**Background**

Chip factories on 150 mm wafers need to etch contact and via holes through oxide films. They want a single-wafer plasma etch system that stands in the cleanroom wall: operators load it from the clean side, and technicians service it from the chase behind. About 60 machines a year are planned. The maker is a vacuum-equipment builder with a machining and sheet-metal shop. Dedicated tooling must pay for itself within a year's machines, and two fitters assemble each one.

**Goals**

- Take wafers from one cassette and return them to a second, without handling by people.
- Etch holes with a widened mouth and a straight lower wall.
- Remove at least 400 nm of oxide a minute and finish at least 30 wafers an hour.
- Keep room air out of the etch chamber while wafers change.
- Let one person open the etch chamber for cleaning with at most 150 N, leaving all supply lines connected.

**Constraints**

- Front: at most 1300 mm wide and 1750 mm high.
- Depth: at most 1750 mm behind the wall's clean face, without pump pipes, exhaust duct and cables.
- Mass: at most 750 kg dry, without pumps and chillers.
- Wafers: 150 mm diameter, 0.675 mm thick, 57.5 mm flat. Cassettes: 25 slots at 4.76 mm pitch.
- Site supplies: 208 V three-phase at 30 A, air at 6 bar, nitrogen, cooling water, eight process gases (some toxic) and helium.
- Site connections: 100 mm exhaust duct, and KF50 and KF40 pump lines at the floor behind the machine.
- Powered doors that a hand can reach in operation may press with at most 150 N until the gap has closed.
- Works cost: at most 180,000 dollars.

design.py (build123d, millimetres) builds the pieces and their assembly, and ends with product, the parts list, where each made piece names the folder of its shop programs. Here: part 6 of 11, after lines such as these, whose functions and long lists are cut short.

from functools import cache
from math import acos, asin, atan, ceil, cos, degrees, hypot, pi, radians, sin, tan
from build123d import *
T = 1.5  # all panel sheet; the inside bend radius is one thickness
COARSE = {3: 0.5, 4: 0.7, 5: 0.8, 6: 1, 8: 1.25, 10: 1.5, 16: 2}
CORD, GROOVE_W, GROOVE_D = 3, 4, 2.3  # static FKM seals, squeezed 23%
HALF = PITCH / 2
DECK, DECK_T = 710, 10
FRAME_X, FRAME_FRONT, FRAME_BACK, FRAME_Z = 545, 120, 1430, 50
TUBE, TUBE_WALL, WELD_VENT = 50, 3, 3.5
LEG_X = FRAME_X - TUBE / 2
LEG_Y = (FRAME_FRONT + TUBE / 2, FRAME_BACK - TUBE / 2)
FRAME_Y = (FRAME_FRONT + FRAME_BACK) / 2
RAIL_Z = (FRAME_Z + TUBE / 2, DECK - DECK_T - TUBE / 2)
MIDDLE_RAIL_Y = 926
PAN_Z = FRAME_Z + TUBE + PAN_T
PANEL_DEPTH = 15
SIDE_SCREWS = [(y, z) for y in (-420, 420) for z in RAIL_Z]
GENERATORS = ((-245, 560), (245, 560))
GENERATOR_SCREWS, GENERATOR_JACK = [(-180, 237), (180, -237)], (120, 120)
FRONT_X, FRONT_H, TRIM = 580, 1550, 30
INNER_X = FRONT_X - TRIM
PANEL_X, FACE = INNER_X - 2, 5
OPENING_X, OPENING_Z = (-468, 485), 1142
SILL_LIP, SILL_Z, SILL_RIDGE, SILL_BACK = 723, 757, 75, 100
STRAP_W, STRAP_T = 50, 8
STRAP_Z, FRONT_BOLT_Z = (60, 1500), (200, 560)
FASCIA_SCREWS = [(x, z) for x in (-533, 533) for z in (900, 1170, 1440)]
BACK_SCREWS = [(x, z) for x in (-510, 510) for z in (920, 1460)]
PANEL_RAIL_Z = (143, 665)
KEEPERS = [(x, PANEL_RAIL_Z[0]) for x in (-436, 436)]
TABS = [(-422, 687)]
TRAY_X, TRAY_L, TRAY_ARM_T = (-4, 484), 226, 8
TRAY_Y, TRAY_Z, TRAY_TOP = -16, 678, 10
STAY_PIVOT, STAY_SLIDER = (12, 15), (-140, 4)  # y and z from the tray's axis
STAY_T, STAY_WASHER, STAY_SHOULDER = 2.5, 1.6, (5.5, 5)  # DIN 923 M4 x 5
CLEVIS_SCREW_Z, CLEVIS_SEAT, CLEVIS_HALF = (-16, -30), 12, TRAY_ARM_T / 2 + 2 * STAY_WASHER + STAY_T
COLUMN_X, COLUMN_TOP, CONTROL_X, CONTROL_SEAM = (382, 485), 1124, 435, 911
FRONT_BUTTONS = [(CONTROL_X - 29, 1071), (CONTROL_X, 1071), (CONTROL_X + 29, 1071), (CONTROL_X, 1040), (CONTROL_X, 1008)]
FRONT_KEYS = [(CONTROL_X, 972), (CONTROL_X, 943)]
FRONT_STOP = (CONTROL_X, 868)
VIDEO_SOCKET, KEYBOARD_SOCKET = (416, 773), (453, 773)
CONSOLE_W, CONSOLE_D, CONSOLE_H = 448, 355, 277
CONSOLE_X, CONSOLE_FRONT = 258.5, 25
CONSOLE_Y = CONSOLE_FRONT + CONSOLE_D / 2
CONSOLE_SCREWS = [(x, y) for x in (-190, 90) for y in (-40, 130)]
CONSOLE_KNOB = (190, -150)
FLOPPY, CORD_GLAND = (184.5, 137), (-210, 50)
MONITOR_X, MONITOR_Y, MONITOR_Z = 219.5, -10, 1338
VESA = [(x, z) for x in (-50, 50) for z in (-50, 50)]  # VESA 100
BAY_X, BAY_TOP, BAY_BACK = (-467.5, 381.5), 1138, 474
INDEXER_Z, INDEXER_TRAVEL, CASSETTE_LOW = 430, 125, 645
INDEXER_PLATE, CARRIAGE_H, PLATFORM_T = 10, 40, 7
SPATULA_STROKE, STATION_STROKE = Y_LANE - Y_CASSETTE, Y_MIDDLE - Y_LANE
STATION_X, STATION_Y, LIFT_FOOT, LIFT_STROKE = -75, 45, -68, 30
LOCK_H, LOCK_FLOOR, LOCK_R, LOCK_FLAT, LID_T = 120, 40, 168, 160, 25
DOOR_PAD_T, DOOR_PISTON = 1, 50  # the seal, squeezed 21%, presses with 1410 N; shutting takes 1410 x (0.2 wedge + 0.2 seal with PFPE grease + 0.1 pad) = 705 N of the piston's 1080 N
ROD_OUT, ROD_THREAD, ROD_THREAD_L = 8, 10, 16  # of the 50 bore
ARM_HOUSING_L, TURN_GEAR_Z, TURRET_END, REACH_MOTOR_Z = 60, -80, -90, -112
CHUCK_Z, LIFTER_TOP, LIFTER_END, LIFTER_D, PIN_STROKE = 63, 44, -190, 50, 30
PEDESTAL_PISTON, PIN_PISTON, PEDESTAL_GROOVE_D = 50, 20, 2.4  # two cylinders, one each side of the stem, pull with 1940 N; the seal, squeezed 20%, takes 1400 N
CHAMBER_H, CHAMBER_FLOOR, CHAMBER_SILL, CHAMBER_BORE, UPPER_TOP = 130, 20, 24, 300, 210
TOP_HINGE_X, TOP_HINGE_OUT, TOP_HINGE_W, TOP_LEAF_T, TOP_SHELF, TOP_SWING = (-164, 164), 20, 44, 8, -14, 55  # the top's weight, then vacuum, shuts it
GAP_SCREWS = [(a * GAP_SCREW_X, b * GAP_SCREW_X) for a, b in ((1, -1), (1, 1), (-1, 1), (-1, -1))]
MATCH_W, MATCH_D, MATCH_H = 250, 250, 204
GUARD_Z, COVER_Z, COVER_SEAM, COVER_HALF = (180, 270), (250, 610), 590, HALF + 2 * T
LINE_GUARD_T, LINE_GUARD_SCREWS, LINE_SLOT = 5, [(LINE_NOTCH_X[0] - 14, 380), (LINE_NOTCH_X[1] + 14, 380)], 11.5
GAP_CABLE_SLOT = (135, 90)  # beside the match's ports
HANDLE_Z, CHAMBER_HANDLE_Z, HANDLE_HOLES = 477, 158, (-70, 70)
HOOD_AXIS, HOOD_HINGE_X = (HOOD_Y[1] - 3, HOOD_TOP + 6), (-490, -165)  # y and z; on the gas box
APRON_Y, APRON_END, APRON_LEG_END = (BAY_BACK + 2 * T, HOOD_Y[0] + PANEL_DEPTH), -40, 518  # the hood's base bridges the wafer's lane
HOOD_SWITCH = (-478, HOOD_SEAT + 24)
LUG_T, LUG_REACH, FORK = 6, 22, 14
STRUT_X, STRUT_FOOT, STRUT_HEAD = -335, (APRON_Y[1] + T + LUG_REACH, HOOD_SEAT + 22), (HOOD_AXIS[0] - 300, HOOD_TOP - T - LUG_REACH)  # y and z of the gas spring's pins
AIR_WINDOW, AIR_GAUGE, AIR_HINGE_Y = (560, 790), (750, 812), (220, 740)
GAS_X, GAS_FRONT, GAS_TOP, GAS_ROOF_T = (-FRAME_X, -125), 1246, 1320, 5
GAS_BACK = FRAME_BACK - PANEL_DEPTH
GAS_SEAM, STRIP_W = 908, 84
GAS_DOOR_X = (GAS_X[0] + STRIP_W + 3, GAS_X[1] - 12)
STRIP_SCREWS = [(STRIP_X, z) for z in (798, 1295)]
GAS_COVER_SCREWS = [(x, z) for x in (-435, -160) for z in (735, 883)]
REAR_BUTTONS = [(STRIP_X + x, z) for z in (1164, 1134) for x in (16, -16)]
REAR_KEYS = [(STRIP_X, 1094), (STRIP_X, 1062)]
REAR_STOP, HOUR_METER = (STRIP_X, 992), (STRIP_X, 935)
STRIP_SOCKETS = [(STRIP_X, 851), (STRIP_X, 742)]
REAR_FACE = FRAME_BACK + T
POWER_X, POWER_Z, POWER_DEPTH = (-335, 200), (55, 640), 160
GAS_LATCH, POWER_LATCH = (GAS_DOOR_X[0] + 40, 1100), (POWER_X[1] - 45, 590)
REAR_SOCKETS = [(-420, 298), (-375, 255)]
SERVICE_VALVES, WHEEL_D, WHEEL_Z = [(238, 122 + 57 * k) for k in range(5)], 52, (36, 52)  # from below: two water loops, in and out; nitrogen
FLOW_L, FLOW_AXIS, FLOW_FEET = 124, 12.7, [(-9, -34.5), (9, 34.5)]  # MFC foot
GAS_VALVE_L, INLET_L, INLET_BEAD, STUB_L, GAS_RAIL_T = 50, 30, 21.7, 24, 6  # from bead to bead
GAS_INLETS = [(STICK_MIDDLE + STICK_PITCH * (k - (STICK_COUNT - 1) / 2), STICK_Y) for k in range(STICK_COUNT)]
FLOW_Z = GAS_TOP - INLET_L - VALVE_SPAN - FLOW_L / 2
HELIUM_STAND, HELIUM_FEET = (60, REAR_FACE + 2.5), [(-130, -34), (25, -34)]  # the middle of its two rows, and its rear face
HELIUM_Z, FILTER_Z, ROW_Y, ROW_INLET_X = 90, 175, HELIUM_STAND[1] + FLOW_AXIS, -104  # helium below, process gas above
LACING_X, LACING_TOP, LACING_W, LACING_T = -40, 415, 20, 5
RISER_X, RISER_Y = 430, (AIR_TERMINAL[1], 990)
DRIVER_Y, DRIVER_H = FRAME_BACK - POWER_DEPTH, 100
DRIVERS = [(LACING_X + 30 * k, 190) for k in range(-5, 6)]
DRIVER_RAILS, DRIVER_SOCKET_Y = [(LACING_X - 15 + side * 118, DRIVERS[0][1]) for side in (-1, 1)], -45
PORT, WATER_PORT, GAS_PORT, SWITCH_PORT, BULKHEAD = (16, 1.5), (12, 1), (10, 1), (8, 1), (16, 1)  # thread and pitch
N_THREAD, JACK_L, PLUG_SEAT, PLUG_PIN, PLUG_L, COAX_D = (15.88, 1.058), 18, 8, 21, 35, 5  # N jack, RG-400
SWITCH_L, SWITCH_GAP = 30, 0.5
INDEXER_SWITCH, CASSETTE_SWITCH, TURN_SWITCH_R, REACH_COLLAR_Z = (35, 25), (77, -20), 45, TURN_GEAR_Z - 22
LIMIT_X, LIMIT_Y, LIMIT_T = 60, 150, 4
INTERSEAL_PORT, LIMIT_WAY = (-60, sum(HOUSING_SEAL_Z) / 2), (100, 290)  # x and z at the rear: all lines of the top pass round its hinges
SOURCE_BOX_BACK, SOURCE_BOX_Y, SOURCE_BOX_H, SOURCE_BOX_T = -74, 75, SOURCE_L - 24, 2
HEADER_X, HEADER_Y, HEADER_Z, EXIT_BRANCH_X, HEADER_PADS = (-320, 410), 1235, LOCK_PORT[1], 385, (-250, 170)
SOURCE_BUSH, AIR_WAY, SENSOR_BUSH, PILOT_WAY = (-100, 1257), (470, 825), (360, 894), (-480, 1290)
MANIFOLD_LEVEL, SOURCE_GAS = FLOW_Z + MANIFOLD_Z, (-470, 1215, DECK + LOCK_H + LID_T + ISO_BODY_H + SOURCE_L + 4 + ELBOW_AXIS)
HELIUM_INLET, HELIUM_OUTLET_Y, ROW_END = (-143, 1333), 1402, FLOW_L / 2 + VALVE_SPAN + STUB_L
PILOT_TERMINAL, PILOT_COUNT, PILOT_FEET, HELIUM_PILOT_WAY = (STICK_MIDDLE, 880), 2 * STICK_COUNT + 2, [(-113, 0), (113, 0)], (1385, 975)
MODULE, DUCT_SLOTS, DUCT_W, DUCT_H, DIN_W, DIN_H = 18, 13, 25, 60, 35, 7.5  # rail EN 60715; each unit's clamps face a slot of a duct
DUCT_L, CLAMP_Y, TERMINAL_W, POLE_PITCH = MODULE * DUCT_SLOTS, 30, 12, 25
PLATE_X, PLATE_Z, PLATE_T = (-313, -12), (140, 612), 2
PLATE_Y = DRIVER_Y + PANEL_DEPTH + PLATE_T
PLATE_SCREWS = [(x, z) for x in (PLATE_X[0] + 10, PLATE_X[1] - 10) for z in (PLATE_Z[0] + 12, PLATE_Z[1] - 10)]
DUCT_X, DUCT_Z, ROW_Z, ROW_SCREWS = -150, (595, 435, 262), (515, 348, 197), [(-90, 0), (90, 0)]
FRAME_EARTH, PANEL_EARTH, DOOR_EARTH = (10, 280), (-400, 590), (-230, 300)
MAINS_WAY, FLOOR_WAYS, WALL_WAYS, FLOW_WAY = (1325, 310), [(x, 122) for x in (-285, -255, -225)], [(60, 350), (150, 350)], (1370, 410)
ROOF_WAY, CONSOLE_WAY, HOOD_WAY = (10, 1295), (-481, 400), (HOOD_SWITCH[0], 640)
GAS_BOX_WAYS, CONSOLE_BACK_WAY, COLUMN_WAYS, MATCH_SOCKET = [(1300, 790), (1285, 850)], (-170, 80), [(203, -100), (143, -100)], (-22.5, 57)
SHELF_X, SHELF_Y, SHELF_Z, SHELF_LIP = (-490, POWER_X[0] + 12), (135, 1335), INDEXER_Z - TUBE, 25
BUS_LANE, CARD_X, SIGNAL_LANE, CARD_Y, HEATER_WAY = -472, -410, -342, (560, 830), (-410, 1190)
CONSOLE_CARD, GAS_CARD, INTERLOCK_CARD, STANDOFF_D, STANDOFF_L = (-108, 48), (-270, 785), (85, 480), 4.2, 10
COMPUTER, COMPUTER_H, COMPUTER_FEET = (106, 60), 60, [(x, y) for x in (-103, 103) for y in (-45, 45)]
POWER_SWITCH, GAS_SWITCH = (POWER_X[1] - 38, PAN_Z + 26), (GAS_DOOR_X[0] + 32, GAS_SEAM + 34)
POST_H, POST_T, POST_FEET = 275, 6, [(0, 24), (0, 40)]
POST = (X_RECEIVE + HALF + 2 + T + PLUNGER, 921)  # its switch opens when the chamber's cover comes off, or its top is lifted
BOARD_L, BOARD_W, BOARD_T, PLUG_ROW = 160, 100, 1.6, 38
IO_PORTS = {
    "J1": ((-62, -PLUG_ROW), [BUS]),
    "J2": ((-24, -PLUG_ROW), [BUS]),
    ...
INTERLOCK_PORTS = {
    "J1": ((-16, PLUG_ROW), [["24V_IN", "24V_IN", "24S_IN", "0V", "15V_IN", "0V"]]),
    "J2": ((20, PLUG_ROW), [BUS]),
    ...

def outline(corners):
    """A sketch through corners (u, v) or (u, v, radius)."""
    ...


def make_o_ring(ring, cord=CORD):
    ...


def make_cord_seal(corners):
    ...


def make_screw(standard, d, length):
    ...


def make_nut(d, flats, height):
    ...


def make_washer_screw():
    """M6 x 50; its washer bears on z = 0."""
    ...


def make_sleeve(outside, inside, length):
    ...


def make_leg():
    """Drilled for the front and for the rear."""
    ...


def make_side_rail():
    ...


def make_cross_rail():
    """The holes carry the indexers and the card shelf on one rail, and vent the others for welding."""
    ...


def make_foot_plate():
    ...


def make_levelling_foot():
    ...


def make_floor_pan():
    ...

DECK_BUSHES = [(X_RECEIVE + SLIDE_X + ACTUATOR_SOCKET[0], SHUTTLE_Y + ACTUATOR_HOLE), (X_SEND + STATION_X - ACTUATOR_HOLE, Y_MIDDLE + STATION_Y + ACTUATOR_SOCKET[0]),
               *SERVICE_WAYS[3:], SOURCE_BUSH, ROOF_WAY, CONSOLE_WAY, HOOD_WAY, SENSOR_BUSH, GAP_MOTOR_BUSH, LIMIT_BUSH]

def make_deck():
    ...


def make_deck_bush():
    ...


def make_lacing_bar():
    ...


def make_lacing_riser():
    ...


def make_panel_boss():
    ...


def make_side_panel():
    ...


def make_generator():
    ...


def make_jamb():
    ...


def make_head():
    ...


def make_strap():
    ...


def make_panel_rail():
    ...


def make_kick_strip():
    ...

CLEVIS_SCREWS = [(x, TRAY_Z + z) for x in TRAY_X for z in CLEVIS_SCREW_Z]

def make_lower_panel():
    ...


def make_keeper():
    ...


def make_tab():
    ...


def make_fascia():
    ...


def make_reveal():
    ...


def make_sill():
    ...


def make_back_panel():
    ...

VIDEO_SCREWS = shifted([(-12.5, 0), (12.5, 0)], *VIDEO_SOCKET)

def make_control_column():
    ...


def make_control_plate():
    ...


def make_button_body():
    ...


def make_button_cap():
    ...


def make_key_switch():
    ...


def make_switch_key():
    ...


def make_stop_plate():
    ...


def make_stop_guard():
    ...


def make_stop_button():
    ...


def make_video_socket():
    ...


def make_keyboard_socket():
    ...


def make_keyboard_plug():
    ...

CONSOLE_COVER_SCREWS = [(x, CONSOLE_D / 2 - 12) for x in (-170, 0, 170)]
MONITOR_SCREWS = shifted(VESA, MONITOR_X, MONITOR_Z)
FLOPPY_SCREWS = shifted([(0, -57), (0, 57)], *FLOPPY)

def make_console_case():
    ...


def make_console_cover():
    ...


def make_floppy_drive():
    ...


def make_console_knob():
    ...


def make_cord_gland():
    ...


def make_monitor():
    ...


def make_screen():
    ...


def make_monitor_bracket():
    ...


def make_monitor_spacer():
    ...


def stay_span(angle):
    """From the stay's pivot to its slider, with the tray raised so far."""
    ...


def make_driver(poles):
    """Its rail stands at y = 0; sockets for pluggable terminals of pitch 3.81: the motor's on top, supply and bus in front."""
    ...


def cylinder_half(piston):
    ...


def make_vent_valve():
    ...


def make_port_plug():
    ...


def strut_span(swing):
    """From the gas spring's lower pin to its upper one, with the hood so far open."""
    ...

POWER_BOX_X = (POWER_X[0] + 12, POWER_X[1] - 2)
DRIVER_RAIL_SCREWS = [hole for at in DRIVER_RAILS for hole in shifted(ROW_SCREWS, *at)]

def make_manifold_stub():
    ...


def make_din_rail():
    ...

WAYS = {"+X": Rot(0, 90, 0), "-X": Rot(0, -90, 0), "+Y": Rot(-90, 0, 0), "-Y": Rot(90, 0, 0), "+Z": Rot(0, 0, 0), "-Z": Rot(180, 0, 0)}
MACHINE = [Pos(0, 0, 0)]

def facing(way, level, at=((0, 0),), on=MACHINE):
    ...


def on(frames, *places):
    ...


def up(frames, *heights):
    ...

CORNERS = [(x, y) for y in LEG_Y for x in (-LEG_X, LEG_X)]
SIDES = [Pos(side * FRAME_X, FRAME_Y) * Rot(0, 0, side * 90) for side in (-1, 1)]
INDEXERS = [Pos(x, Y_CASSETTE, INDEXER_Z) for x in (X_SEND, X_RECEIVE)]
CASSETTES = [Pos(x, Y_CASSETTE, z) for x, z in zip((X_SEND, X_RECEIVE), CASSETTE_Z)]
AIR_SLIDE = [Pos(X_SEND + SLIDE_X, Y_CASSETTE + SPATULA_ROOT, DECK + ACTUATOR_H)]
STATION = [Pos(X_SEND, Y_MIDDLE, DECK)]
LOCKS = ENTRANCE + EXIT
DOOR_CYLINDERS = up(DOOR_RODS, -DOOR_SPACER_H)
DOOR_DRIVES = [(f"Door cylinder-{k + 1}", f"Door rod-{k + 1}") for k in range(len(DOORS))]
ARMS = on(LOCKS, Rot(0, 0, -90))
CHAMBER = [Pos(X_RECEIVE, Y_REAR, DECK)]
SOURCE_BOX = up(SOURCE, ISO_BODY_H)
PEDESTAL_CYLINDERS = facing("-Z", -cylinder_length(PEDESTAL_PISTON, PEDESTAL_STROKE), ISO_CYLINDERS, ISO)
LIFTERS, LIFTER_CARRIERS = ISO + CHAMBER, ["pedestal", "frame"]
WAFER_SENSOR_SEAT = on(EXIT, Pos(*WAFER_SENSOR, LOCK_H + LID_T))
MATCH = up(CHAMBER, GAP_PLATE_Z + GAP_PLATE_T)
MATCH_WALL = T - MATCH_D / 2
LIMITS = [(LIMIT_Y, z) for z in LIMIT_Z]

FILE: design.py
SWITCHES = (facing("+Z", INDEXER_PLATE - SWITCH_GAP, [INDEXER_SWITCH], INDEXERS) + facing("+Z", -SWITCH_GAP, [CASSETTE_SWITCH], CASSETTES) + facing("-Z", TURN_GEAR_Z + 10, [(-TURN_SWITCH_R, 0)], LOCKS)
            + facing("+X", -9.5, [(0, REACH_COLLAR_Z)], ARMS) + facing("-X", LIMIT_X - 10, LIMITS, CHAMBER))
SWITCH_NUTS = (facing("-Z", 0, [INDEXER_SWITCH], INDEXERS) + facing("-Z", -PLATFORM_T, [CASSETTE_SWITCH], CASSETTES) + facing("+Z", -ARM_HOUSING_L, [(-TURN_SWITCH_R, 0)], LOCKS)
               + facing("-X", -28, [(0, REACH_COLLAR_Z)], ARMS) + facing("+X", LIMIT_X, LIMITS, CHAMBER))
FRONT_AND_BACK = on(CHAMBER, Rot(0, 0, 0), Rot(0, 0, 180))
COVER_HANDLES = facing("-Y", -COVER_HALF, [(0, HANDLE_Z)], FRONT_AND_BACK)
LINE_GUARD_POSTS = facing("+Y", COVER_HALF - T, LINE_GUARD_SCREWS, CHAMBER)
CHAMBER_HANDLE = facing("-Y", -HALF, [(0, CHAMBER_HANDLE_Z)], on(CHAMBER, Rot(0, 0, 90)))
HANDLE_SCREWS = [(x, 0) for x in HANDLE_HOLES]
CONSOLE = [Pos(CONSOLE_X, CONSOLE_Y, BAY_TOP)]
MONITOR = [Pos(MONITOR_X, MONITOR_Y, MONITOR_Z)]
TRAY = [Pos(sum(TRAY_X) / 2, TRAY_Y, TRAY_Z)]
CLEVISES = [Pos(x, TRAY_Y, TRAY_Z) for x in TRAY_X]
STAY_SEATS = facing("+X", -CLEVIS_HALF, [STAY_PIVOT], CLEVISES[1:]) + facing("-X", -TRAY_ARM_T / 2, [STAY_SLIDER], CLEVISES[1:])
STAY = [Plane(up(STAY_SEATS, STAY_WASHER)[0].position, x_dir=stay_span(0), z_dir=(1, 0, 0)).location]
KEYBOARD = on(TRAY, Pos(-81, -124, TRAY_TOP + 2))
MOUSE = on(TRAY, Pos(160, -93, TRAY_TOP + 2) * Rot(0, 0, 37))
BUTTONS = facing("-Y", SILL_RIDGE - T, FRONT_BUTTONS) + facing("+Y", FRAME_BACK, REAR_BUTTONS)
KEYS = facing("-Y", SILL_RIDGE - T, FRONT_KEYS) + facing("+Y", FRAME_BACK, REAR_KEYS)
STOPS = facing("-Y", SILL_RIDGE, [FRONT_STOP]) + facing("+Y", FRAME_BACK, [REAR_STOP])
STICKS = facing("+Z", FLOW_Z, GAS_INLETS)
HELIUM, FILTER = (facing("+X", HELIUM_STAND[0], [(ROW_Y, DECK + z)]) for z in (HELIUM_Z, FILTER_Z))
SOURCE_OUTLET = [Pos(SOURCE_GAS) * WAYS["-Y"]]
GAS_HINGES = [Pos(GAS_DOOR_X[1] + 6, GAS_BACK + 6, z) for z in (GAS_SEAM + 70, GAS_TOP - 70)]
POWER_HINGES = [Pos(POWER_X[0] - 6, REAR_FACE + 6, z) for z in (POWER_Z[0] + 100, POWER_Z[1] - 100)]
AIR_HINGES = [Pos(FRAME_X - 6, y, DECK + 6) * WAYS["+Y"] for y in AIR_HINGE_Y]
SITE_GLANDS = facing("+Z", GAS_TOP + INLET_BEAD, GAS_INLETS + [HELIUM_INLET])  # the site's lines are welded to these
HOOD_HINGES = [Pos(x, *HOOD_AXIS) * WAYS["-X"] for x in HOOD_HINGE_X]
STRUT = [Plane((STRUT_X, *STRUT_FOOT), x_dir=(1, 0, 0), z_dir=strut_span(0)).location]
STRUT_LUGS = [Pos(STRUT_X, *pin) * WAYS[way] * Pos(0, 0, -LUG_REACH) for pin, way in ((STRUT_FOOT, "+Y"), (STRUT_HEAD, "-Z"))]
TOP_HINGES = on(CHAMBER, *[Pos(x, HALF + TOP_HINGE_OUT, CHAMBER_H) for x in TOP_HINGE_X])
SERVICE_VALVE_SEATS = facing("+Y", REAR_FACE, SERVICE_VALVES)
LATCHES = on(facing("+Y", FRAME_BACK, [GAS_LATCH]), Rot(0, 0, 180)) + facing("+Y", REAR_FACE + PANEL_DEPTH, [POWER_LATCH])

DUCTS, DIN_RAILS = ([Pos(DUCT_X, PLATE_Y, z) for z in levels] for levels in (DUCT_Z, ROW_Z))


def on_rail(row, *modules):
    """Places on a rail, in modules from its middle."""
    return on(DIN_RAILS[row:row + 1], *[Pos(MODULE * k, 0) for k in modules])


def lying(way, along, *spots):
    """Places whose own +x points along a cable."""
    return [Plane(spot, x_dir=WAYS[along].z_axis.direction, z_dir=WAYS[way].z_axis.direction).location for spot in spots]


TERMINAL_SETS = on_rail(2, -3, -1, 1)
EARTH_BOSSES = facing("+Y", DRIVER_Y + T, [FRAME_EARTH]) + facing("-Y", FRAME_BACK, [PANEL_EARTH]) + facing("-Y", REAR_FACE + PANEL_DEPTH - T, [DOOR_EARTH])
BOSSES = {  # by the piece that they are welded to
    **{f"Side rail-{2 * side + level + 1}": facing("-Y", 0, SIDE_SCREWS[level::2], SIDES[side:side + 1]) for side in (0, 1) for level in (0, 1)},
    "Panel rail-1": facing("-Y", FACE + PANEL_DEPTH, KEEPERS),
    "Panel rail-2": facing("-Y", FACE + PANEL_DEPTH, TABS + CLEVIS_SCREWS),
    "Gas box frame-1": facing("+Y", GAS_BACK, STRIP_SCREWS + GAS_COVER_SCREWS),
    "Power box-1": facing("+Y", DRIVER_Y + T, PLATE_SCREWS) + EARTH_BOSSES[:1],
    "Rear panel-1": EARTH_BOSSES[1:2],
    "Power door-1": EARTH_BOSSES[2:],
}
BOSS_SEATS = [seat for seat, places in BOSSES.items() for _ in places]
CARD_SEATS = ([Pos(CARD_X, y, SHELF_Z - PLATE_T) * Rot(0, 0, -90) for y in CARD_Y] + facing("+Z", 0, [CONSOLE_CARD], CONSOLE) + facing("+Y", GAS_FRONT, [GAS_CARD])
              + facing("+Y", DRIVER_Y, [INTERLOCK_CARD]))  # transport, process, console, gas box, interlock
COMPUTER_SEAT = facing("+Z", 0, [COMPUTER], CONSOLE)
SWITCH_POST = on(facing("+Z", DECK, [POST]), Rot(0, 0, -90))
COVER_SWITCHES = facing("-Y", APRON_Y[1], [HOOD_SWITCH]) + facing("-Y", 0, [(0, POST_H)], SWITCH_POST) + facing("+Y", GAS_BACK, [GAS_SWITCH]) + facing("+Y", REAR_FACE, [POWER_SWITCH])  # hood, chamber cover, gas door, power door
CYLINDER_SWITCHES = [  # the cylinder, the body that carries it, and the switch's place
    *[(case, "frame", place) for (case, _), place in zip(DOOR_DRIVES, on(DOOR_CYLINDERS, *lying("-Y", "-Z", (0, -cylinder_half(DOOR_PISTON), -40))))],
    ("Pedestal cylinder-1", "frame", *on(PEDESTAL_CYLINDERS[:1], *lying("-Y", "+Z", (0, -cylinder_half(PEDESTAL_PISTON), -70)))),
    ("Pedestal cylinder-2", "frame", *on(PEDESTAL_CYLINDERS[1:], *lying("+Y", "+Z", (0, cylinder_half(PEDESTAL_PISTON), -25)))),
    *[(f"Pin cylinder-{k + 1}", LIFTER_CARRIERS[k], place) for k, place in enumerate(on(LIFTERS, *lying("-Y", "-Z", (0, -16, LIFTER_END - 32))))],
    ("Lift cylinder-1", "station", *on(STATION, *lying("+X", "+Y", (13, 0, LIFT_FOOT + 52)))),
    ("Air slide-1", "shuttle", *on(AIR_SLIDE, *lying("+X", "-Y", (12, SPATULA_STROKE - 2, 3)))),
    *[(case, "frame", place) for (case, _), place in zip(DOOR_DRIVES[::2], on(DOOR_CYLINDERS[::2], *lying("+Y", "-Z", (0, cylinder_half(DOOR_PISTON), -30))))],  # for the two-pressure valves
]
WALL_BUSHES = {
    "Power box": facing("-X", POWER_BOX_X[0], [MAINS_WAY]) + facing("-Y", DRIVER_Y, FLOOR_WAYS + WALL_WAYS) + facing("+X", POWER_BOX_X[1], [FLOW_WAY]),
    "Power box roof": facing("-Z", POWER_Z[1] - 10, [ROOF_WAY]),
    "Card shelf": facing("+Z", SHELF_Z, [HEATER_WAY]),
    "Gas box": facing("+X", GAS_X[1], GAS_BOX_WAYS),
    "Gap guard-2": facing("+Y", HALF + T, [LIMIT_WAY], CHAMBER),
    "Console case": facing("+Y", CONSOLE_D / 2, [CONSOLE_BACK_WAY], CONSOLE) + facing("+Z", T, COLUMN_WAYS, CONSOLE),
}
TIE_MOUNTS = {
    "Deck": lying("+Z", "+X", (75, 1320, DECK)) + lying("+Z", "+Y", (440, 1200, DECK)),
    "Floor pan": lying("+Z", "+Y", (-245, 1080, PAN_Z)) + lying("+Z", "+X", (60, 1075, PAN_Z)) + lying("+Z", "+Y", (20, 975, PAN_Z)),
    "Power box": lying("-Y", "+X", (-100, DRIVER_Y, 380), (-270, DRIVER_Y, 388)) + lying("-X", "+Z", (POWER_BOX_X[1] - T, 1350, 260)),
    "Cross rail-6": lying("+Y", "+X", *[(x, FRAME_FRONT + TUBE, 395) for x in (-100, 60, 260)]),
    "Lock header": lying("-Y", "+X", *[(x, HEADER_Y - TUBE / 2, HEADER_Z) for x in (-270, 10)]),
    "Bay liner": lying("-X", "+Z", *[(BAY_X[0], CONSOLE_WAY[1], z) for z in (820, 1060)]) + lying("+Z", "+X", (-370, CONSOLE_WAY[1], BAY_TOP), (-80, 440, BAY_TOP)),
    "Console case": lying("+Z", "+X", (330, 150, BAY_TOP + T)),
    "Reveal-2": lying("-X", "+Z", *[(OPENING_X[1], 109, z) for z in (905, 1100)]),
    "Control column": lying("+X", "+Z", (COLUMN_X[0] + T, 109, 960)),
    "Gas box": lying("+X", "+Z", *[(GAS_X[0] + T, 1360, z) for z in (815, 1030)]),
    "Gas box floor": lying("+Z", "+X", (-450, 1335, DECK + T)),
    "Entrance lid": lying("+Z", "+X", *[(x, 1210, DECK + LOCK_H + LID_T) for x in (-320, -150)]),
    "Source shield": on(SOURCE_BOX, *lying("+Z", "+Y", (85, 0, SOURCE_BOX_H))),
    "Exit lid": on(WAFER_SENSOR_SEAT, *lying("+Z", "+Y", (-12, 180, 0))),
    "Match case": on(MATCH, *lying("+Z", "+Y", (-100, 10, T))),
    "Match cover": on(MATCH, *lying("+X", "+Y", (MATCH_W / 2 + T, 100, GAP_CABLE_SLOT[1]))),
    "Gap guard-2": on(CHAMBER, *lying("+Y", "+Z", (LIMIT_WAY[0], HALF + T, LIMIT_WAY[1] - 60))),
}

# ---- Parts list: each line of the assembly enters its piece, its places and the bodies that carry its copies
STAINLESS = ("stainless steel 304", "brushed stainless steel")
TURNED_STEEL = ("stainless steel 303", "stainless steel")
SPRING_STEEL = ("stainless spring steel 301", "stainless steel")
VACUUM_STEEL = ("stainless steel 304L", "stainless steel")
GAS_STEEL = ("stainless steel 316L", "stainless steel")
BLACK_STEEL = ("mild steel S235", "black paint")
BLACK_SHEET = ("steel DC01", "black paint")
GALVANISED = ("galvanised steel DX51D", "zinc steel")
FR4 = ("FR4", "green plastic")
ALUMINIUM = ("aluminium 6061-T6", "aluminium")
ANODISED = ("aluminium 6061-T6", "hard anodised aluminium")  # all that meets plasma or the wafer; seal lands, threads and RF contacts are masked
BLACK_ALUMINIUM = ("aluminium 6061-T6", "black anodised aluminium")
ALUMINIUM_SHEET = ("aluminium 5052-H32", "aluminium")
ALUMINA = ("ceramic Al2O3", "white ceramic")
QUARTZ = ("quartz glass", "clear")
PEEK = ("PEEK", "#c8b48c plastic")
PTFE, PTFE_LINER = ("PTFE", "white plastic"), ("PTFE slideway liner", "#3f6f6a plastic")
ACETAL, GREY_ACETAL = ("acetal (POM)", "black plastic"), ("acetal (POM)", "light grey plastic")
FKM = ("rubber FKM", "black rubber")
COPPER, WINDING = ("copper", "copper"), ("copper winding", "copper")
BLACK, WHITE, STEEL = "black plastic", "white plastic", "stainless steel"
SCREW_NAMES = {"ISO4762": "Cap screw", "ISO7380": "Button screw", "ISO10642": "Countersunk screw", "ISO4026": "Set screw", "TAPPING": "Tapping screw"}
SCREW_FINISH = {"ISO7380 M5x10": "blackened steel"}  # on the black panels
PIECES, PLACES, LENGTHS, USES, BODIES = {}, {}, {}, {}, {"frame": []}


def listed(use, shape, places, entry, body, name=None):
    """body: one name, or several that share the copies evenly; name: that of a standard part with several uses."""
    name = name or use
    PIECES[name] = entry
    bodies = [body] if isinstance(body, str) else body
    length, before = round(shape.bounding_box(optimal=False).size.Z), sum(copy.rpartition("-")[0] == name for copy in PLACES)
    USES[use] = [f"{name}-{before + k + 1}" for k in range(len(places))]
    for k, (copy, place) in enumerate(zip(USES[use], places)):
        PLACES[copy], LENGTHS[copy] = place, length
        BODIES.setdefault(bodies[k * len(bodies) // len(places)], []).append(copy)
    return [place * shape for place in places]


def made(name, shape, places, stuff, body="frame", **more):
    return listed(name, shape, places, {"folder": name.lower().replace(" ", "_"), "material": stuff[0], "finish": stuff[1], **more}, body)


def bought(use, shape, places, what, finish=None, grams=None, body="frame", name=None, **more):
    known = {key: value for key, value in (("finish", finish), ("grams", grams)) if value}
    return listed(use, shape, places, {"bought": what, **known, **more}, body, name)


def screws(use, what, places, body="frame"):
    standard, size = what.split()
    return bought(use, make_screw(standard, *map(float, size.lstrip("M").split("x"))), places, what, SCREW_FINISH.get(what, STEEL), body=body, name=f"{SCREW_NAMES[standard]} {size}")


def o_rings(use, ring, cord, places, body="frame"):
    return bought(use, make_o_ring(ring, cord), places, f"ORING {ring}x{cord}", "black rubber", body=body, name=f"O-ring {ring}x{cord}", material="rubber FKM")


def panel_nuts(use, places, body="frame"):
    return bought(use, make_nut(16, 19, 3), places, "panel nut M16x1", STEEL, 3, body, "Panel nut M16x1", threads=fine(False, BULKHEAD, 0, 3))


def weld_glands(use, places):
    return bought(use, make_manifold_stub(), places, "weld gland, face seal 1/4 male", STEEL, 22, name="Weld gland", material="stainless steel 316L", threads=face_seal(True, STUB_L - 15.7, STUB_L - 4.8))


def vent_valves(use, places):
    return bought(use, make_vent_valve(), places, "solenoid vent valve 24 V 4 W with diffuser and O-ring, M16x1.5", STEEL, 220, name="Vent valve", threads=fine(True, PORT, 0, 12))


def nuts(use, places, body="frame"):
    return bought(use, make_nut(6, 10, 5.2), places, "ISO4032 M6", STEEL, body=body, name="Nut M6")


def washers(use, places, body):
    return bought(use, make_sleeve(12, 6.4, STAY_WASHER), places, "NYLON M6", WHITE, body=body, name="Washer M6")


def washer_screws(use, places, body="frame"):
    return bought(use, make_washer_screw(), places, "socket cap screw M6x50 with captive washer", STEEL, 14, body, "Washer screw M6x50", threads=thread(True, 6, -20, -48.4))


def din_rails(use, places):
    return bought(use, make_din_rail(), places, f"top-hat rail EN 60715 35 x 7.5, {DUCT_L} long", "zinc steel", 80, name="DIN rail")


def port_plugs(use, places):
    return bought(use, make_port_plug(), places, "sealing screw plug M16x1.5 with FKM seal", STEEL, 15, name="Port plug", threads=fine(True, PORT, 0, -12))


def on_sheets(use, shape, sheets, what, grams, name):
    """One bought part on several sheets; the copies on each sheet are a use of their own."""
    return [copy for sheet, places in sheets.items() for copy in bought(f"{sheet} {use}", shape, places, what, BLACK, grams, {"Match case": "gap", "Match cover": "gap", "Gap guard-2": "chamber top"}.get(sheet, "frame"), name)]


def cord_seals(name, corners, places):
    seal = make_cord_seal(corners)
    return bought(name, seal, places, f"FKM O-ring, cord {CORD}, {outline(corners).wire().length:.0f} round", "black rubber", round(seal.volume * 0.00185, 1), material="rubber FKM")


def thread(male, d, start, end, at=((0, 0),), axis="Z", pitch=None):
    spot = lambda u, v, level: {"X": [level, u, v], "Y": [u, level, v], "Z": [u, v, level]}[axis]
    return [{"male": male, "d": d, "pitch": pitch or COARSE[d], "from": spot(u, v, start), "to": spot(u, v, end)} for u, v in at]


def fine(male, size, start, end, at=((0, 0),), axis="Z"):
    return thread(male, size[0], start, end, at, axis, size[1])


def face_seal(male, start, end):
    return thread(male, 14.29, start, end, pitch=1.411)  # 9/16-18


def each(name, share=0, shares=1):
    """The copies of a piece or of a use, one of several even shares of them, or the one that a number names."""
    if name in USES:
        return USES[name][share * len(USES[name]) // shares:(share + 1) * len(USES[name]) // shares]
    use, _, number = name.rpartition("-")
    return [name if name in PLACES else USES[use][int(number) - 1]]


def the(name):
    return each(name)[0]


def joined(kind, first, second):
    """Joins each copy of the first to its share of the second."""
    first, second = (each(n) if isinstance(n, str) else n for n in (first, second))
    return [[name, second[k * len(second) // len(first)], kind] for k, name in enumerate(first)]


def point(place):
    return [round(v, 3) for v in place.position]


def direction(place):
    return [round(v, 6) for v in place.z_axis.direction]


def mouth(place):
    return {"at": point(place), "out": direction(place)}


def put(way, *names, travel=250):
    return {"put": [n for name in names for n in ([name] if name[0] == "@" else each(name))], "from": direction(WAYS[way]), "travel": travel}


def fasten(*names, via=(), travel=None):
    """Screws, nuts and the like go in along their own axes; via: the further moves that lead out of the machine."""
    ways, steps = {}, []
    for n in (n for name in names for n in each(name)):
        ways.setdefault(tuple(direction(PLACES[n])), []).append(n)
    for way, copies in ways.items():
        length = travel or max(LENGTHS[n] for n in copies) + 3
        steps.append({"put": copies, "path": [[length * v for v in way], *via]} if via else {"put": copies, "from": list(way), "travel": length})
    return steps

def group(name, *steps):
    return {"group": name, "steps": list(steps)}


def joint(name, kind, carrier, place, axis, span=None, moves=None, **more):
    return {"name": name, "type": kind, "on": carrier, "moves": moves or name, "at": point(place), "axis": direction(WAYS[axis]), **({"range": span} if span else {}), **more}


def drive(name, case, output, rated, peak, speed, brake=False):
    return {"joint": name, "by": [case, output], "rated": rated, "peak": peak, "speed": speed, "brake": brake}


def both(*bodies):
    return [f"{lock} {body}" for lock in LOCK_NAMES for body in bodies]


class Loom:
    """A branched harness. A run names its ends and holds in turn, and the points that it is led by;
    where it gives no free length, it is cut to the smooth curve through them."""

    STAND_OFF = {"M23": 64, "C19": 52, "D-sub": 34, "M8": 30, "HDMI": 30, "USB-A": 24, "ring": 11, "pluggable": 10, "Micro-Fit": 8, "ferrule": 5, "screw": 2, "solder": 1, "lead": 0}
    COLOURS = ("brown", "white", "blue", "black")  # IEC 60947-5-2
    MANY_COLOURS = ("white", "brown", "green", "yellow", "grey", "pink", "blue", "red", "black", "violet", "grey-pink", "red-blue")  # DIN 47100
    HEADER_H = 18

    def __init__(self, name, after, ends=(), **holds):
        self.ends, self.holds, self.runs, self.wires, self.cables = dict(ends), holds, [], [], []
        LOOMS.append({"name": name, "after": after, "ends": self.ends, "holds": self.holds, "runs": self.runs, "wires": self.wires, "cables": self.cables})

    def port(self, name):
        end = self.ends[name]
        return (IO_PORTS if end["board"] in each("IO board") else INTERLOCK_PORTS)[end["ref"]]

    def pins(self, name, group):
        """The nets and pins of one group of a board's connector."""
        groups = self.port(name)[1]
        return [(net, pin) for pin, net in enumerate(groups[group], 1 + sum(map(len, groups[:group])))]

    def spot(self, name):
        """Where the free length begins, and the direction there."""
        node = self.ends.get(name) or self.holds[name]
        if "board" in node:
            place = PLACES[node["board"]] * Pos(*self.port(name)[0], BOARD_T + self.HEADER_H)
            return place.position, place.z_axis.direction
        if "along" in node:
            return Vector(node["at"]), Vector(node["along"]).normalized()
        return Vector(node["at"]) + Vector(node["out"]) * self.STAND_OFF[node["by"].split()[0]], Vector(node["out"])

    def length(self, first, points, last):
        (start, leaving), (stop, arriving) = self.spot(first), self.spot(last)
        spots = [start, *map(Vector, points), stop]
        plugs = {name for name in (first, last) if "along" not in (self.ends.get(name) or self.holds[name])}
        if first not in plugs and leaving.dot(spots[1] - start) < 0:
            leaving = -leaving
        if last in plugs or arriving.dot(stop - spots[-2]) < 0:
            arriving = -arriving
        chords = [b - a for a, b in zip(spots, spots[1:])]
        slopes = [leaving, *[(a / a.length ** 2 + b / b.length ** 2).normalized() for a, b in zip(chords, chords[1:])], arriving]
        bows = [Bezier((0, 0, 0), a * 0.38 * chord.length, chord - b * 0.38 * chord.length, chord) for chord, a, b in zip(chords, slopes, slopes[1:])]
        return ceil(round(sum(bow.length for bow in bows) * (1.03 if plugs else 1), 1))

    def run(self, first, *way, **more):
        via, points, length = [first], [], None
        for step in way:
            if isinstance(step, str):
                via += [length or self.length(via[-1], points, step), *points, step]
                points, length = [], None
            elif isinstance(step, int):
                length = step
            else:
                points.append(step)
        self.runs.append({"via": via, **more})

    def branch(self, name, end, *way, **more):
        self.ends[name] = end
        self.run(*way, name, **more)

    def wire(self, net, size, *stops):
        """size: section, colour and amperes; the wire is looped from each stop to the next."""
        self.wires += [[net, first, second, *size] for first, second in zip(stops, stops[1:])]

    def cable(self, kind, first, second, cores):
        """cores: the net and its pin at the first end; at the second they count from 1."""
        name, amps = kind
        cores = cores[:int(name.partition("x")[0])]
        self.cables.append({"kind": name, "from": first, "to": second,
                            "cores": [[net, str(pin), str(k + 1), "green-yellow" if net == "PE" else self.COLOURS[k], amps] for k, (net, pin) in enumerate(cores)]})

    def feed(self, port, group, kind, name, end, *way):
        """A unit on a cable of its own, from one group of a board's connector."""
        self.branch(name, end, *way)
        self.cable(kind, port, name, self.pins(port, group))

    def fan_out(self, port, group, size, *targets):
        """Single wires from one group of a board's connector; a target is a pin, or several to loop through."""
        for (net, pin), target in zip(self.pins(port, group), targets):
            if target:
                self.wire(net, size, f"{port}.{pin}", *([target] if isinstance(target, str) else target))

    def multicore(self, kind, first, second, cores, amps=0.3):
        """cores: the net and its pin at each end; amps: of every core, or by net."""
        self.cables.append({"kind": f"{len(cores)}x{kind}", "from": first, "to": second,
                            "cores": [[net, str(a), str(b), colour, amps.get(net, 0.05) if isinstance(amps, dict) else amps] for (net, a, b), colour in zip(cores, self.MANY_COLOURS)]})

    def trunk(self, port, node, pins):
        """One cable from pins of a board's connector to the next free places of a strip or splice."""
        used = [int(core[k]) for cable in self.cables for k, side in ((1, "from"), (2, "to")) if cable[side] == node for core in cable["cores"]]
        cores = [(net, pin, place) for place, (net, pin) in enumerate(pins, 1 + max(used, default=0))]
        self.multicore(PANEL_CABLE, port, node, cores)
        return [(net, place) for net, _, place in cores]

    def bus(self, first, second):
        self.multicore(BUS_CABLE, first, second, [(net, pin, pin) for net, pin in self.pins(first, 0)], BUS_AMPS)

    def break_out(self, port, targets):
        """A cable whose jacket ends at the strip; its cores go on to the targets of each group: a pin, or several to loop through."""
        pins, stops = zip(*[(pin, stop) for group, row in targets.items() for pin, stop in zip(self.pins(port, group), row) if stop])
        for (net, place), stop, colour in zip(self.trunk(port, "strip", pins), stops, self.MANY_COLOURS):
            self.wire(net, (f"0.14 mm2 {colour}", SIGNAL_WIRE[1]), f"strip.{place}", *([stop] if isinstance(stop, str) else stop))

    def spliced(self, port, group, units):
        """Units whose cables are joined at the splice, each with the nets of its pins."""
        places = dict(self.trunk(port, "splice", self.pins(port, group)))
        for name, nets in units.items():
            self.multicore(PANEL_CABLE, "splice", name, [(net, places.setdefault(net, 1 + max(places.values())), pin) for pin, net in enumerate(nets, 1)])


LOOMS = []
BRANCHES = {"isotropic": "Generator breaker-1", "main": "Generator breaker-2", "instruments": "Small breaker-1", "heater": "Small breaker-2"}
BUS_CABLE, PANEL_CABLE, BUS_AMPS = "0.5 twisted pair cable", "0.14 cable", {"+24V": 2.8, "0V": 2.5, "+24S": 1.2, "+15V": 2, "+24G": 0.4}
SIGNAL_WIRE, CONTACT_CABLE = ("0.25 mm2 grey", 0.3), ("2x0.14 cable", 0.3)
SENSOR_CABLE, TWIN_SENSOR_CABLE, COIL_CABLE, UNIT_CABLE = ("3x0.14 robot cable", 0.02), ("4x0.14 robot cable", 0.02), ("2x0.25 cable", 0.3), ("4x0.25 screened robot cable", 0.4)
LOCK_NAMES = ("entrance", "exit")
INDEXER_NAMES, LEAD_NAMES = ["send indexer", "receive indexer"], ["send screw", "receive screw"]
DOOR_NAMES = both("outer door", "inner door")
LIFTER_NAMES = ["pedestal pins", "chuck pins"]
GAP_NAMES = [f"gap screw {k + 1}" for k in range(len(GAP_SCREWS))]
SERVICE_NAMES = [f"water valve {n}" for n in range(1, len(SERVICE_VALVES))] + ["nitrogen valve"]
REAR_DOORS, LATCH_NAMES = ["gas door", "power door"], ["gas latch", "power latch"]
CONTROLLER_THREADS = thread(False, 4, -FLOW_AXIS, -4, FLOW_FEET, "Y") + [t for side in (-1, 1) for t in face_seal(True, side * (FLOW_L / 2 - 4.8), side * (FLOW_L / 2 - 15.7))]
VALVE_THREADS = [t for side in (-1, 1) for t in face_seal(False, side * GAS_VALVE_L / 2, side * (GAS_VALVE_L / 2 + 12.7))]
LEAD_SET = "NEMA 17 stepper 0.4 Nm 24 V with lead screw Tr8x2 and nut"
RODLESS_CYLINDER = "rodless guided air cylinder 10 x 160 with 15 mm air cushions and two meter-out throttles"  # they stop it at 1.3 m/s2; the wafer slips at 3
GUIDED_CYLINDER = "guided air cylinder 12 x 30 with two meter-out throttles"
PIN_CYLINDER = "compact air cylinder 20 x 30, front flange, with two meter-out throttles"
DOOR_CYLINDER = "compact air cylinder 50 x 40, rod 16 tapped M10, front flange, with two meter-out throttles"
PEDESTAL_CYLINDER = "compact air cylinder 50 x 65, rod 16 with M10 stud, rear flange, with two meter-out throttles"
PIVOT_PAIR = "matched pair of ball bearings 685 with 2 mm spacers, back to back, preloaded 25 N, stainless, vacuum grease"
LOCK_TRANSDUCER = "load lock gauge 24 V 1 W with O-ring, M16x1.5: Pirani, and atmosphere switch on leads that opens 3 mbar under the room"
GAP_PAIR = "matched pair of angular contact ball bearings 7201 B, 40 deg, back to back"  # the upper one takes 1.3 kN of thrust: P = 0.74 kN of C = 7.6 kN
TURN_MOTOR = "NEMA 17 stepper motor 0.4 Nm 24 V"
REACH_MOTOR = "NEMA 14 stepper gear motor 19:1, backlash 10 arcmin, 2 Nm 24 V"
SMALL_MOTOR = "NEMA 11 stepper motor 0.06 Nm 24 V with flange"
THROTTLE_MOTOR = "NEMA 11 stepper gear motor 14:1, 0.6 Nm 24 V, with flange and absolute angle sensor"  # the spindle's seal drags 0.06 Nm
GAP_GEAR_MOTOR = "DC gear motor 24 V 60 W, 4 Nm 90 rpm, with brake and encoder"
BALL_SCREW = "ball screw 16x5 with flange nut and machined end"
BUTTON, KEY_SWITCH = "lit push button 16 mm 24 V", "key switch 16 mm 24 V"
CASSETTE, DISPLAY = "aluminium cassette for 25 wafers of 150 mm", "17 inch monitor 12 V 25 W"
ANGLE_VALVE, BALL_VALVE = "angle valve KF50 with air cylinder, spring shut", "bulkhead angle ball valve 1/2 inch with round handle"
HINGE, LATCH = "weld-on lift-off hinge 10 x 60", "quarter-turn cam latch 16 mm"
TOP_HINGE = f"counterbalanced torque hinge, spring 45 Nm, friction 15 Nm, stop at {TOP_SWING} deg"  # the shut top weighs on the pair with 120 Nm: it lifts with 110 N at the cover's front handle
GAS_SPRING = "friction gas spring 8/18, 130 N, with clevises"  # the hood lifts with 35 N at its pull, and stays where it is left beyond 30 deg
LOCK_VALVE, VALVE_NAMES = "angle valve KF25 with base flange and air cylinder, spring shut", ["entrance pump valve", "isotropic pump valve", "exit pump valve"]
CONTROL_VALVE = "pressure control angle valve KF25 with base flange, air cylinder and positioner 15 V 2 W, spring shut"
VALVE_PARTS = [("Lock valve-1", "Lock poppet-1"), ("Control valve-1", "Control poppet-1"), ("Lock valve-2", "Lock poppet-2")]
SWITCH_BODIES = ["frame", "frame", *INDEXER_NAMES, "frame", "frame", *both("turret"), "chamber top", "chamber top"]
BULKHEAD_BODIES, JACK_BODIES = 3 * ["gap"] + ["frame"], ["gap", "gap", "frame"]
CABLE_BUSH, RAIL_PLASTIC = "push-in nylon cable bush 20 x 16", "PA6 V0"
GENERATOR_THREAD = fine(True, N_THREAD, 225, 225 + JACK_L, [GENERATOR_JACK], "Y")
ROD_SOCKET, ROD_STUD = thread(False, ROD_THREAD, ROD_OUT, ROD_OUT - ROD_THREAD_L), thread(True, ROD_THREAD, ROD_OUT, ROD_OUT + ROD_THREAD_L)

if __name__ == "__main__":
    assembly = Compound(children=[
        *made("Leg", make_leg(), facing("+Z", FRAME_Z, CORNERS), BLACK_STEEL),  # Leg
        *made("Side rail", make_side_rail(), [Pos(x, FRAME_Y, z) for x in (-LEG_X, LEG_X) for z in RAIL_Z], BLACK_STEEL),  # Side rail
        *made("Cross rail", make_cross_rail(), [Pos(0, LEG_Y[0], RAIL_Z[0])] + [Pos(0, y, z) for y in (MIDDLE_RAIL_Y, LEG_Y[1]) for z in RAIL_Z] + [Pos(0, LEG_Y[0], INDEXER_Z - TUBE / 2)], BLACK_STEEL),  # Cross rail
        *made("Foot plate", make_foot_plate(), facing("+Z", FRAME_Z, CORNERS), BLACK_STEEL),  # Foot plate
        *bought("Levelling foot", make_levelling_foot(), facing("+Z", 0, CORNERS), "levelling foot M16 with lock nut, 72 across, 15 kN", STEEL, 770, threads=thread(True, 16, FRAME_Z - 10, 85)),  # Levelling foot
        *made("Floor pan", make_floor_pan(), [Pos(0, 0, PAN_Z)], BLACK_STEEL),  # Floor pan
        *made("Deck", make_deck(), [Pos(0, 0, DECK)], BLACK_STEEL),  # Deck
        *made("Panel boss", make_panel_boss(), [place for places in BOSSES.values() for place in places], STAINLESS, ["power door" if seat == "Power door-1" else "frame" for seat in BOSS_SEATS]),  # Panel boss
        *made("Side panel", make_side_panel(), SIDES, STAINLESS),  # Side panel
        *screws("Side panel screw", "ISO7380 M4x10", facing("-Y", -PANEL_DEPTH, SIDE_SCREWS, SIDES)),  # Button screw M4x10
        *bought("Main generator", make_generator(), facing("+Z", PAN_Z, GENERATORS[1:]), "RF generator 400 kHz 1250 W, 208 V, 4 U", "light grey paint", 27000, threads=GENERATOR_THREAD),  # Main generator
        *bought("Isotropic generator", make_generator(), facing("+Z", PAN_Z, GENERATORS[:1]), "RF generator 13.56 MHz 650 W, 208 V, 4 U", "light grey paint", 22000, threads=GENERATOR_THREAD),  # Isotropic generator
        *screws("Generator screw", "ISO4762 M5x12", facing("+Z", 3, GENERATOR_SCREWS, facing("+Z", PAN_Z, GENERATORS))),  # Cap screw M5x12
        *made("Lacing bar", make_lacing_bar(), [Pos(LACING_X, 0, LACING_TOP)], BLACK_STEEL),  # Lacing bar
        *made("Lacing riser", make_lacing_riser(), [Pos(LACING_X, y, LACING_TOP) for y in RISER_Y], BLACK_STEEL),  # Lacing riser
        *bought("Deck bush", make_deck_bush(), facing("+Z", DECK, DECK_BUSHES) + facing("+Z", DECK + T, [PILOT_WAY]) + facing("+X", GAS_X[1], [HELIUM_PILOT_WAY]), CABLE_BUSH, BLACK, 2),  # Deck bush
        *bought("Stepper driver", make_driver(4), [Pos(x, DRIVER_Y, z) for x, z in DRIVERS[:-1]], "stepper driver 24 V 2 A, RS-485", "black paint", 200),  # Stepper driver
        *bought("Gap driver", make_driver(8), [Pos(x, DRIVER_Y, z) for x, z in DRIVERS[-1:]], "DC servo driver 24 V 5 A with brake output, RS-485", "black paint", 220),  # Gap driver
        *din_rails("Driver rail", [Pos(x, DRIVER_Y, z) * Rot(0, 0, 180) for x, z in DRIVER_RAILS]),  # DIN rail
        *screws("Driver screw", "TAPPING 4.2x9.5", facing("-Y", DRIVER_Y - 1, DRIVER_RAIL_SCREWS)),  # Tapping screw 4.2x9.5

        *made("Jamb", make_jamb(), [Pos(side * INNER_X, FRAME_FRONT / 2) * Rot(0, 0, 90 - 90 * side) for side in (-1, 1)], STAINLESS),  # Jamb
        *made("Head", make_head(), [Pos(0, FRAME_FRONT / 2, FRONT_H - TRIM)], STAINLESS),  # Head
        *made("Strap", make_strap(), [Pos(side * INNER_X, FRAME_FRONT - STRAP_T / 2) * Rot(0, 0, 90 - 90 * side) for side in (-1, 1)], STAINLESS),  # Strap
        *screws("Front bolt", "ISO4762 M8x25", facing("+Y", FRAME_FRONT + TUBE_WALL, [(x, z) for x in (-LEG_X, LEG_X) for z in FRONT_BOLT_Z])),  # Cap screw M8x25
        *made("Panel rail", make_panel_rail(), [Pos(0, FACE + PANEL_DEPTH, z) for z in PANEL_RAIL_Z], STAINLESS),  # Panel rail
        *made("Kick strip", make_kick_strip(), MACHINE, STAINLESS),  # Kick strip
        *made("Lower panel", make_lower_panel(), MACHINE, STAINLESS),  # Lower panel
        *made("Keeper", make_keeper(), facing("-Y", FACE, KEEPERS), ("acetal (POM)", WHITE)),  # Keeper
        *made("Tab", make_tab(), facing("-Y", FACE, TABS), ("acetal (POM)", WHITE)),  # Tab
        *screws("Keeper screw", "ISO10642 M4x12", facing("-Y", FACE - 6, KEEPERS + TABS)),  # Countersunk screw M4x12
        *made("Fascia", make_fascia(), MACHINE, STAINLESS),  # Fascia
        *screws("Fascia screw", "TAPPING 4.2x16", facing("+Y", FRAME_FRONT, FASCIA_SCREWS)),  # Tapping screw 4.2x16
        *made("Reveal", make_reveal(), [Pos(OPENING_X[0] - T, 0), Pos(OPENING_X[1], 0)], STAINLESS),  # Reveal
        *made("Sill", make_sill(), MACHINE, STAINLESS),  # Sill
        *made("Back panel", make_back_panel(), [Pos(0, FRAME_FRONT)], BLACK_SHEET),  # Back panel
        *screws("Back panel screw", "ISO7380 M4x8", facing("+Y", FRAME_FRONT + T, BACK_SCREWS)),  # Button screw M4x8

        *made("Control column", make_control_column(), MACHINE, STAINLESS),  # Control column
        *made("Control plate", make_control_plate(), [Pos(0, SILL_RIDGE)], STAINLESS),  # Control plate
        *bought("Button body", make_button_body(), BUTTONS, BUTTON, "chrome", 15, threads=thread(True, 16, 0, -14, pitch=1)),  # Button body
        *bought("Green cap", make_button_cap(), [BUTTONS[k] for k in (0, 3, 5, 7)], BUTTON, "#0c7a48 plastic", 1),  # Green cap
        *bought("Blue cap", make_button_cap(), [BUTTONS[1]], BUTTON, "#12348c plastic", 1),  # Blue cap
        *bought("White cap", make_button_cap(), [BUTTONS[2], BUTTONS[6]], BUTTON, WHITE, 1),  # White cap
        *bought("Red cap", make_button_cap(), [BUTTONS[4], BUTTONS[8]], BUTTON, "#96121c plastic", 1),  # Red cap
        *bought("Key switch", make_key_switch(), KEYS, KEY_SWITCH, "chrome", 25, threads=thread(True, 16, 0, -14, pitch=1)),  # Key switch
        *bought("Switch key", make_switch_key(), on(KEYS, Rot(0, 0, 20)), KEY_SWITCH, BLACK, 6),  # Switch key
        *made("Stop plate", make_stop_plate(), STOPS, ("aluminium 5052-H32", "#f2cc0c paint")),  # Stop plate
        *made("Stop guard", make_stop_guard(), up(STOPS, T), ALUMINIUM),  # Stop guard
        *bought("Stop button", make_stop_button(), up(STOPS, T + 2), "emergency-off mushroom button 22 mm, two break contacts", "#ee4434 plastic", 60, threads=thread(True, 22, 0, -16, pitch=1)),  # Stop button
        *bought("Video socket", make_video_socket(), facing("-Y", SILL_RIDGE, [VIDEO_SOCKET]), "D-sub 15 panel socket", BLACK, 8),  # Video socket
        *screws("Video socket screw", "ISO7380 M3x8", facing("-Y", SILL_RIDGE - 1, VIDEO_SCREWS)),  # Button screw M3x8
        *bought("Keyboard socket", make_keyboard_socket(), facing("-Y", SILL_RIDGE, [KEYBOARD_SOCKET]), "USB-A panel socket", BLACK, 12, threads=thread(True, 16, 0, -18, pitch=1)),  # Keyboard socket
        *bought("Keyboard plug", make_keyboard_plug(), facing("-Y", SILL_RIDGE, [KEYBOARD_SOCKET]), "USB-A plug, keyboard and mouse adapter", BLACK, 8),  # Keyboard plug
        *panel_nuts("Small panel nut", facing("+Y", SILL_RIDGE + T, FRONT_BUTTONS + FRONT_KEYS + [KEYBOARD_SOCKET]) + facing("-Y", FRAME_BACK - T, REAR_BUTTONS + REAR_KEYS)),  # Panel nut M16x1
        *bought("Large panel nut", make_nut(22, 27, 4), facing("+Y", SILL_RIDGE + T, [FRONT_STOP]) + facing("-Y", FRAME_BACK - T, [REAR_STOP, HOUR_METER, *STRIP_SOCKETS]) + facing("-Y", FRAME_BACK, REAR_SOCKETS + SERVICE_VALVES)
                + facing("-Y", -MATCH_WALL, [MATCH_SOCKET], MATCH),
                "panel nut M22x1", STEEL, 7, 11 * ["frame"] + ["gap"], threads=thread(False, 22, 0, 4, pitch=1)),  # Large panel nut

        *made("Console case", make_console_case(), CONSOLE, BLACK_SHEET),  # Console case
        *screws("Console screw", "TAPPING 4.2x9.5", facing("+Z", T, CONSOLE_SCREWS, CONSOLE)),  # Tapping screw 4.2x9.5
        *made("Console cover", make_console_cover(), CONSOLE, BLACK_SHEET),  # Console cover
        *screws("Console cover screw", "TAPPING 4.2x9.5", facing("+Z", CONSOLE_H + T, CONSOLE_COVER_SCREWS, CONSOLE)),  # Tapping screw 4.2x9.5
        *bought("Floppy drive", make_floppy_drive(), facing("-Y", -CONSOLE_D / 2, [FLOPPY], CONSOLE), "3.5 inch disk drive 5 V with panel bezel", BLACK, 400),  # Floppy drive
        *screws("Floppy screw", "ISO7380 M3x8", facing("-Y", -CONSOLE_D / 2 - 1.5, FLOPPY_SCREWS, CONSOLE)),  # Button screw M3x8
        *bought("Console knob", make_console_knob(), facing("-Z", 0, [CONSOLE_KNOB], CONSOLE), "panel buzzer 24 V, M6 stud", STEEL, 12, threads=thread(True, 6, 0, -10)),  # Console knob
        *nuts("Console knob nut", facing("+Z", T, [CONSOLE_KNOB], CONSOLE)),  # Nut M6
        *bought("Cord gland", make_cord_gland(), facing("-Y", -CONSOLE_D / 2, [CORD_GLAND], CONSOLE), "panel gland M8 with 12 V cord", BLACK, 4, threads=fine(True, SWITCH_PORT, 0, -8)),  # Cord gland
        *bought("Cord gland nut", make_nut(8, 13, 4), facing("+Y", T - CONSOLE_D / 2, [CORD_GLAND], CONSOLE), "ISO4035 M8x1", STEEL, name="Thin nut M8x1"),  # Thin nut M8x1
        *bought("Monitor", make_monitor(), MONITOR, DISPLAY, BLACK, 2300, threads=thread(False, 4, 0, -10, VESA, "Y")),  # Monitor
        *bought("Screen", make_screen(), MONITOR, DISPLAY, "#5a3cf0 plastic", 500),  # Screen
        *made("Monitor bracket", make_monitor_bracket(), MONITOR, STAINLESS),  # Monitor bracket
        *made("Monitor spacer", make_monitor_spacer(), facing("-Y", CONSOLE_FRONT, MONITOR_SCREWS), BLACK_ALUMINIUM),  # Monitor spacer
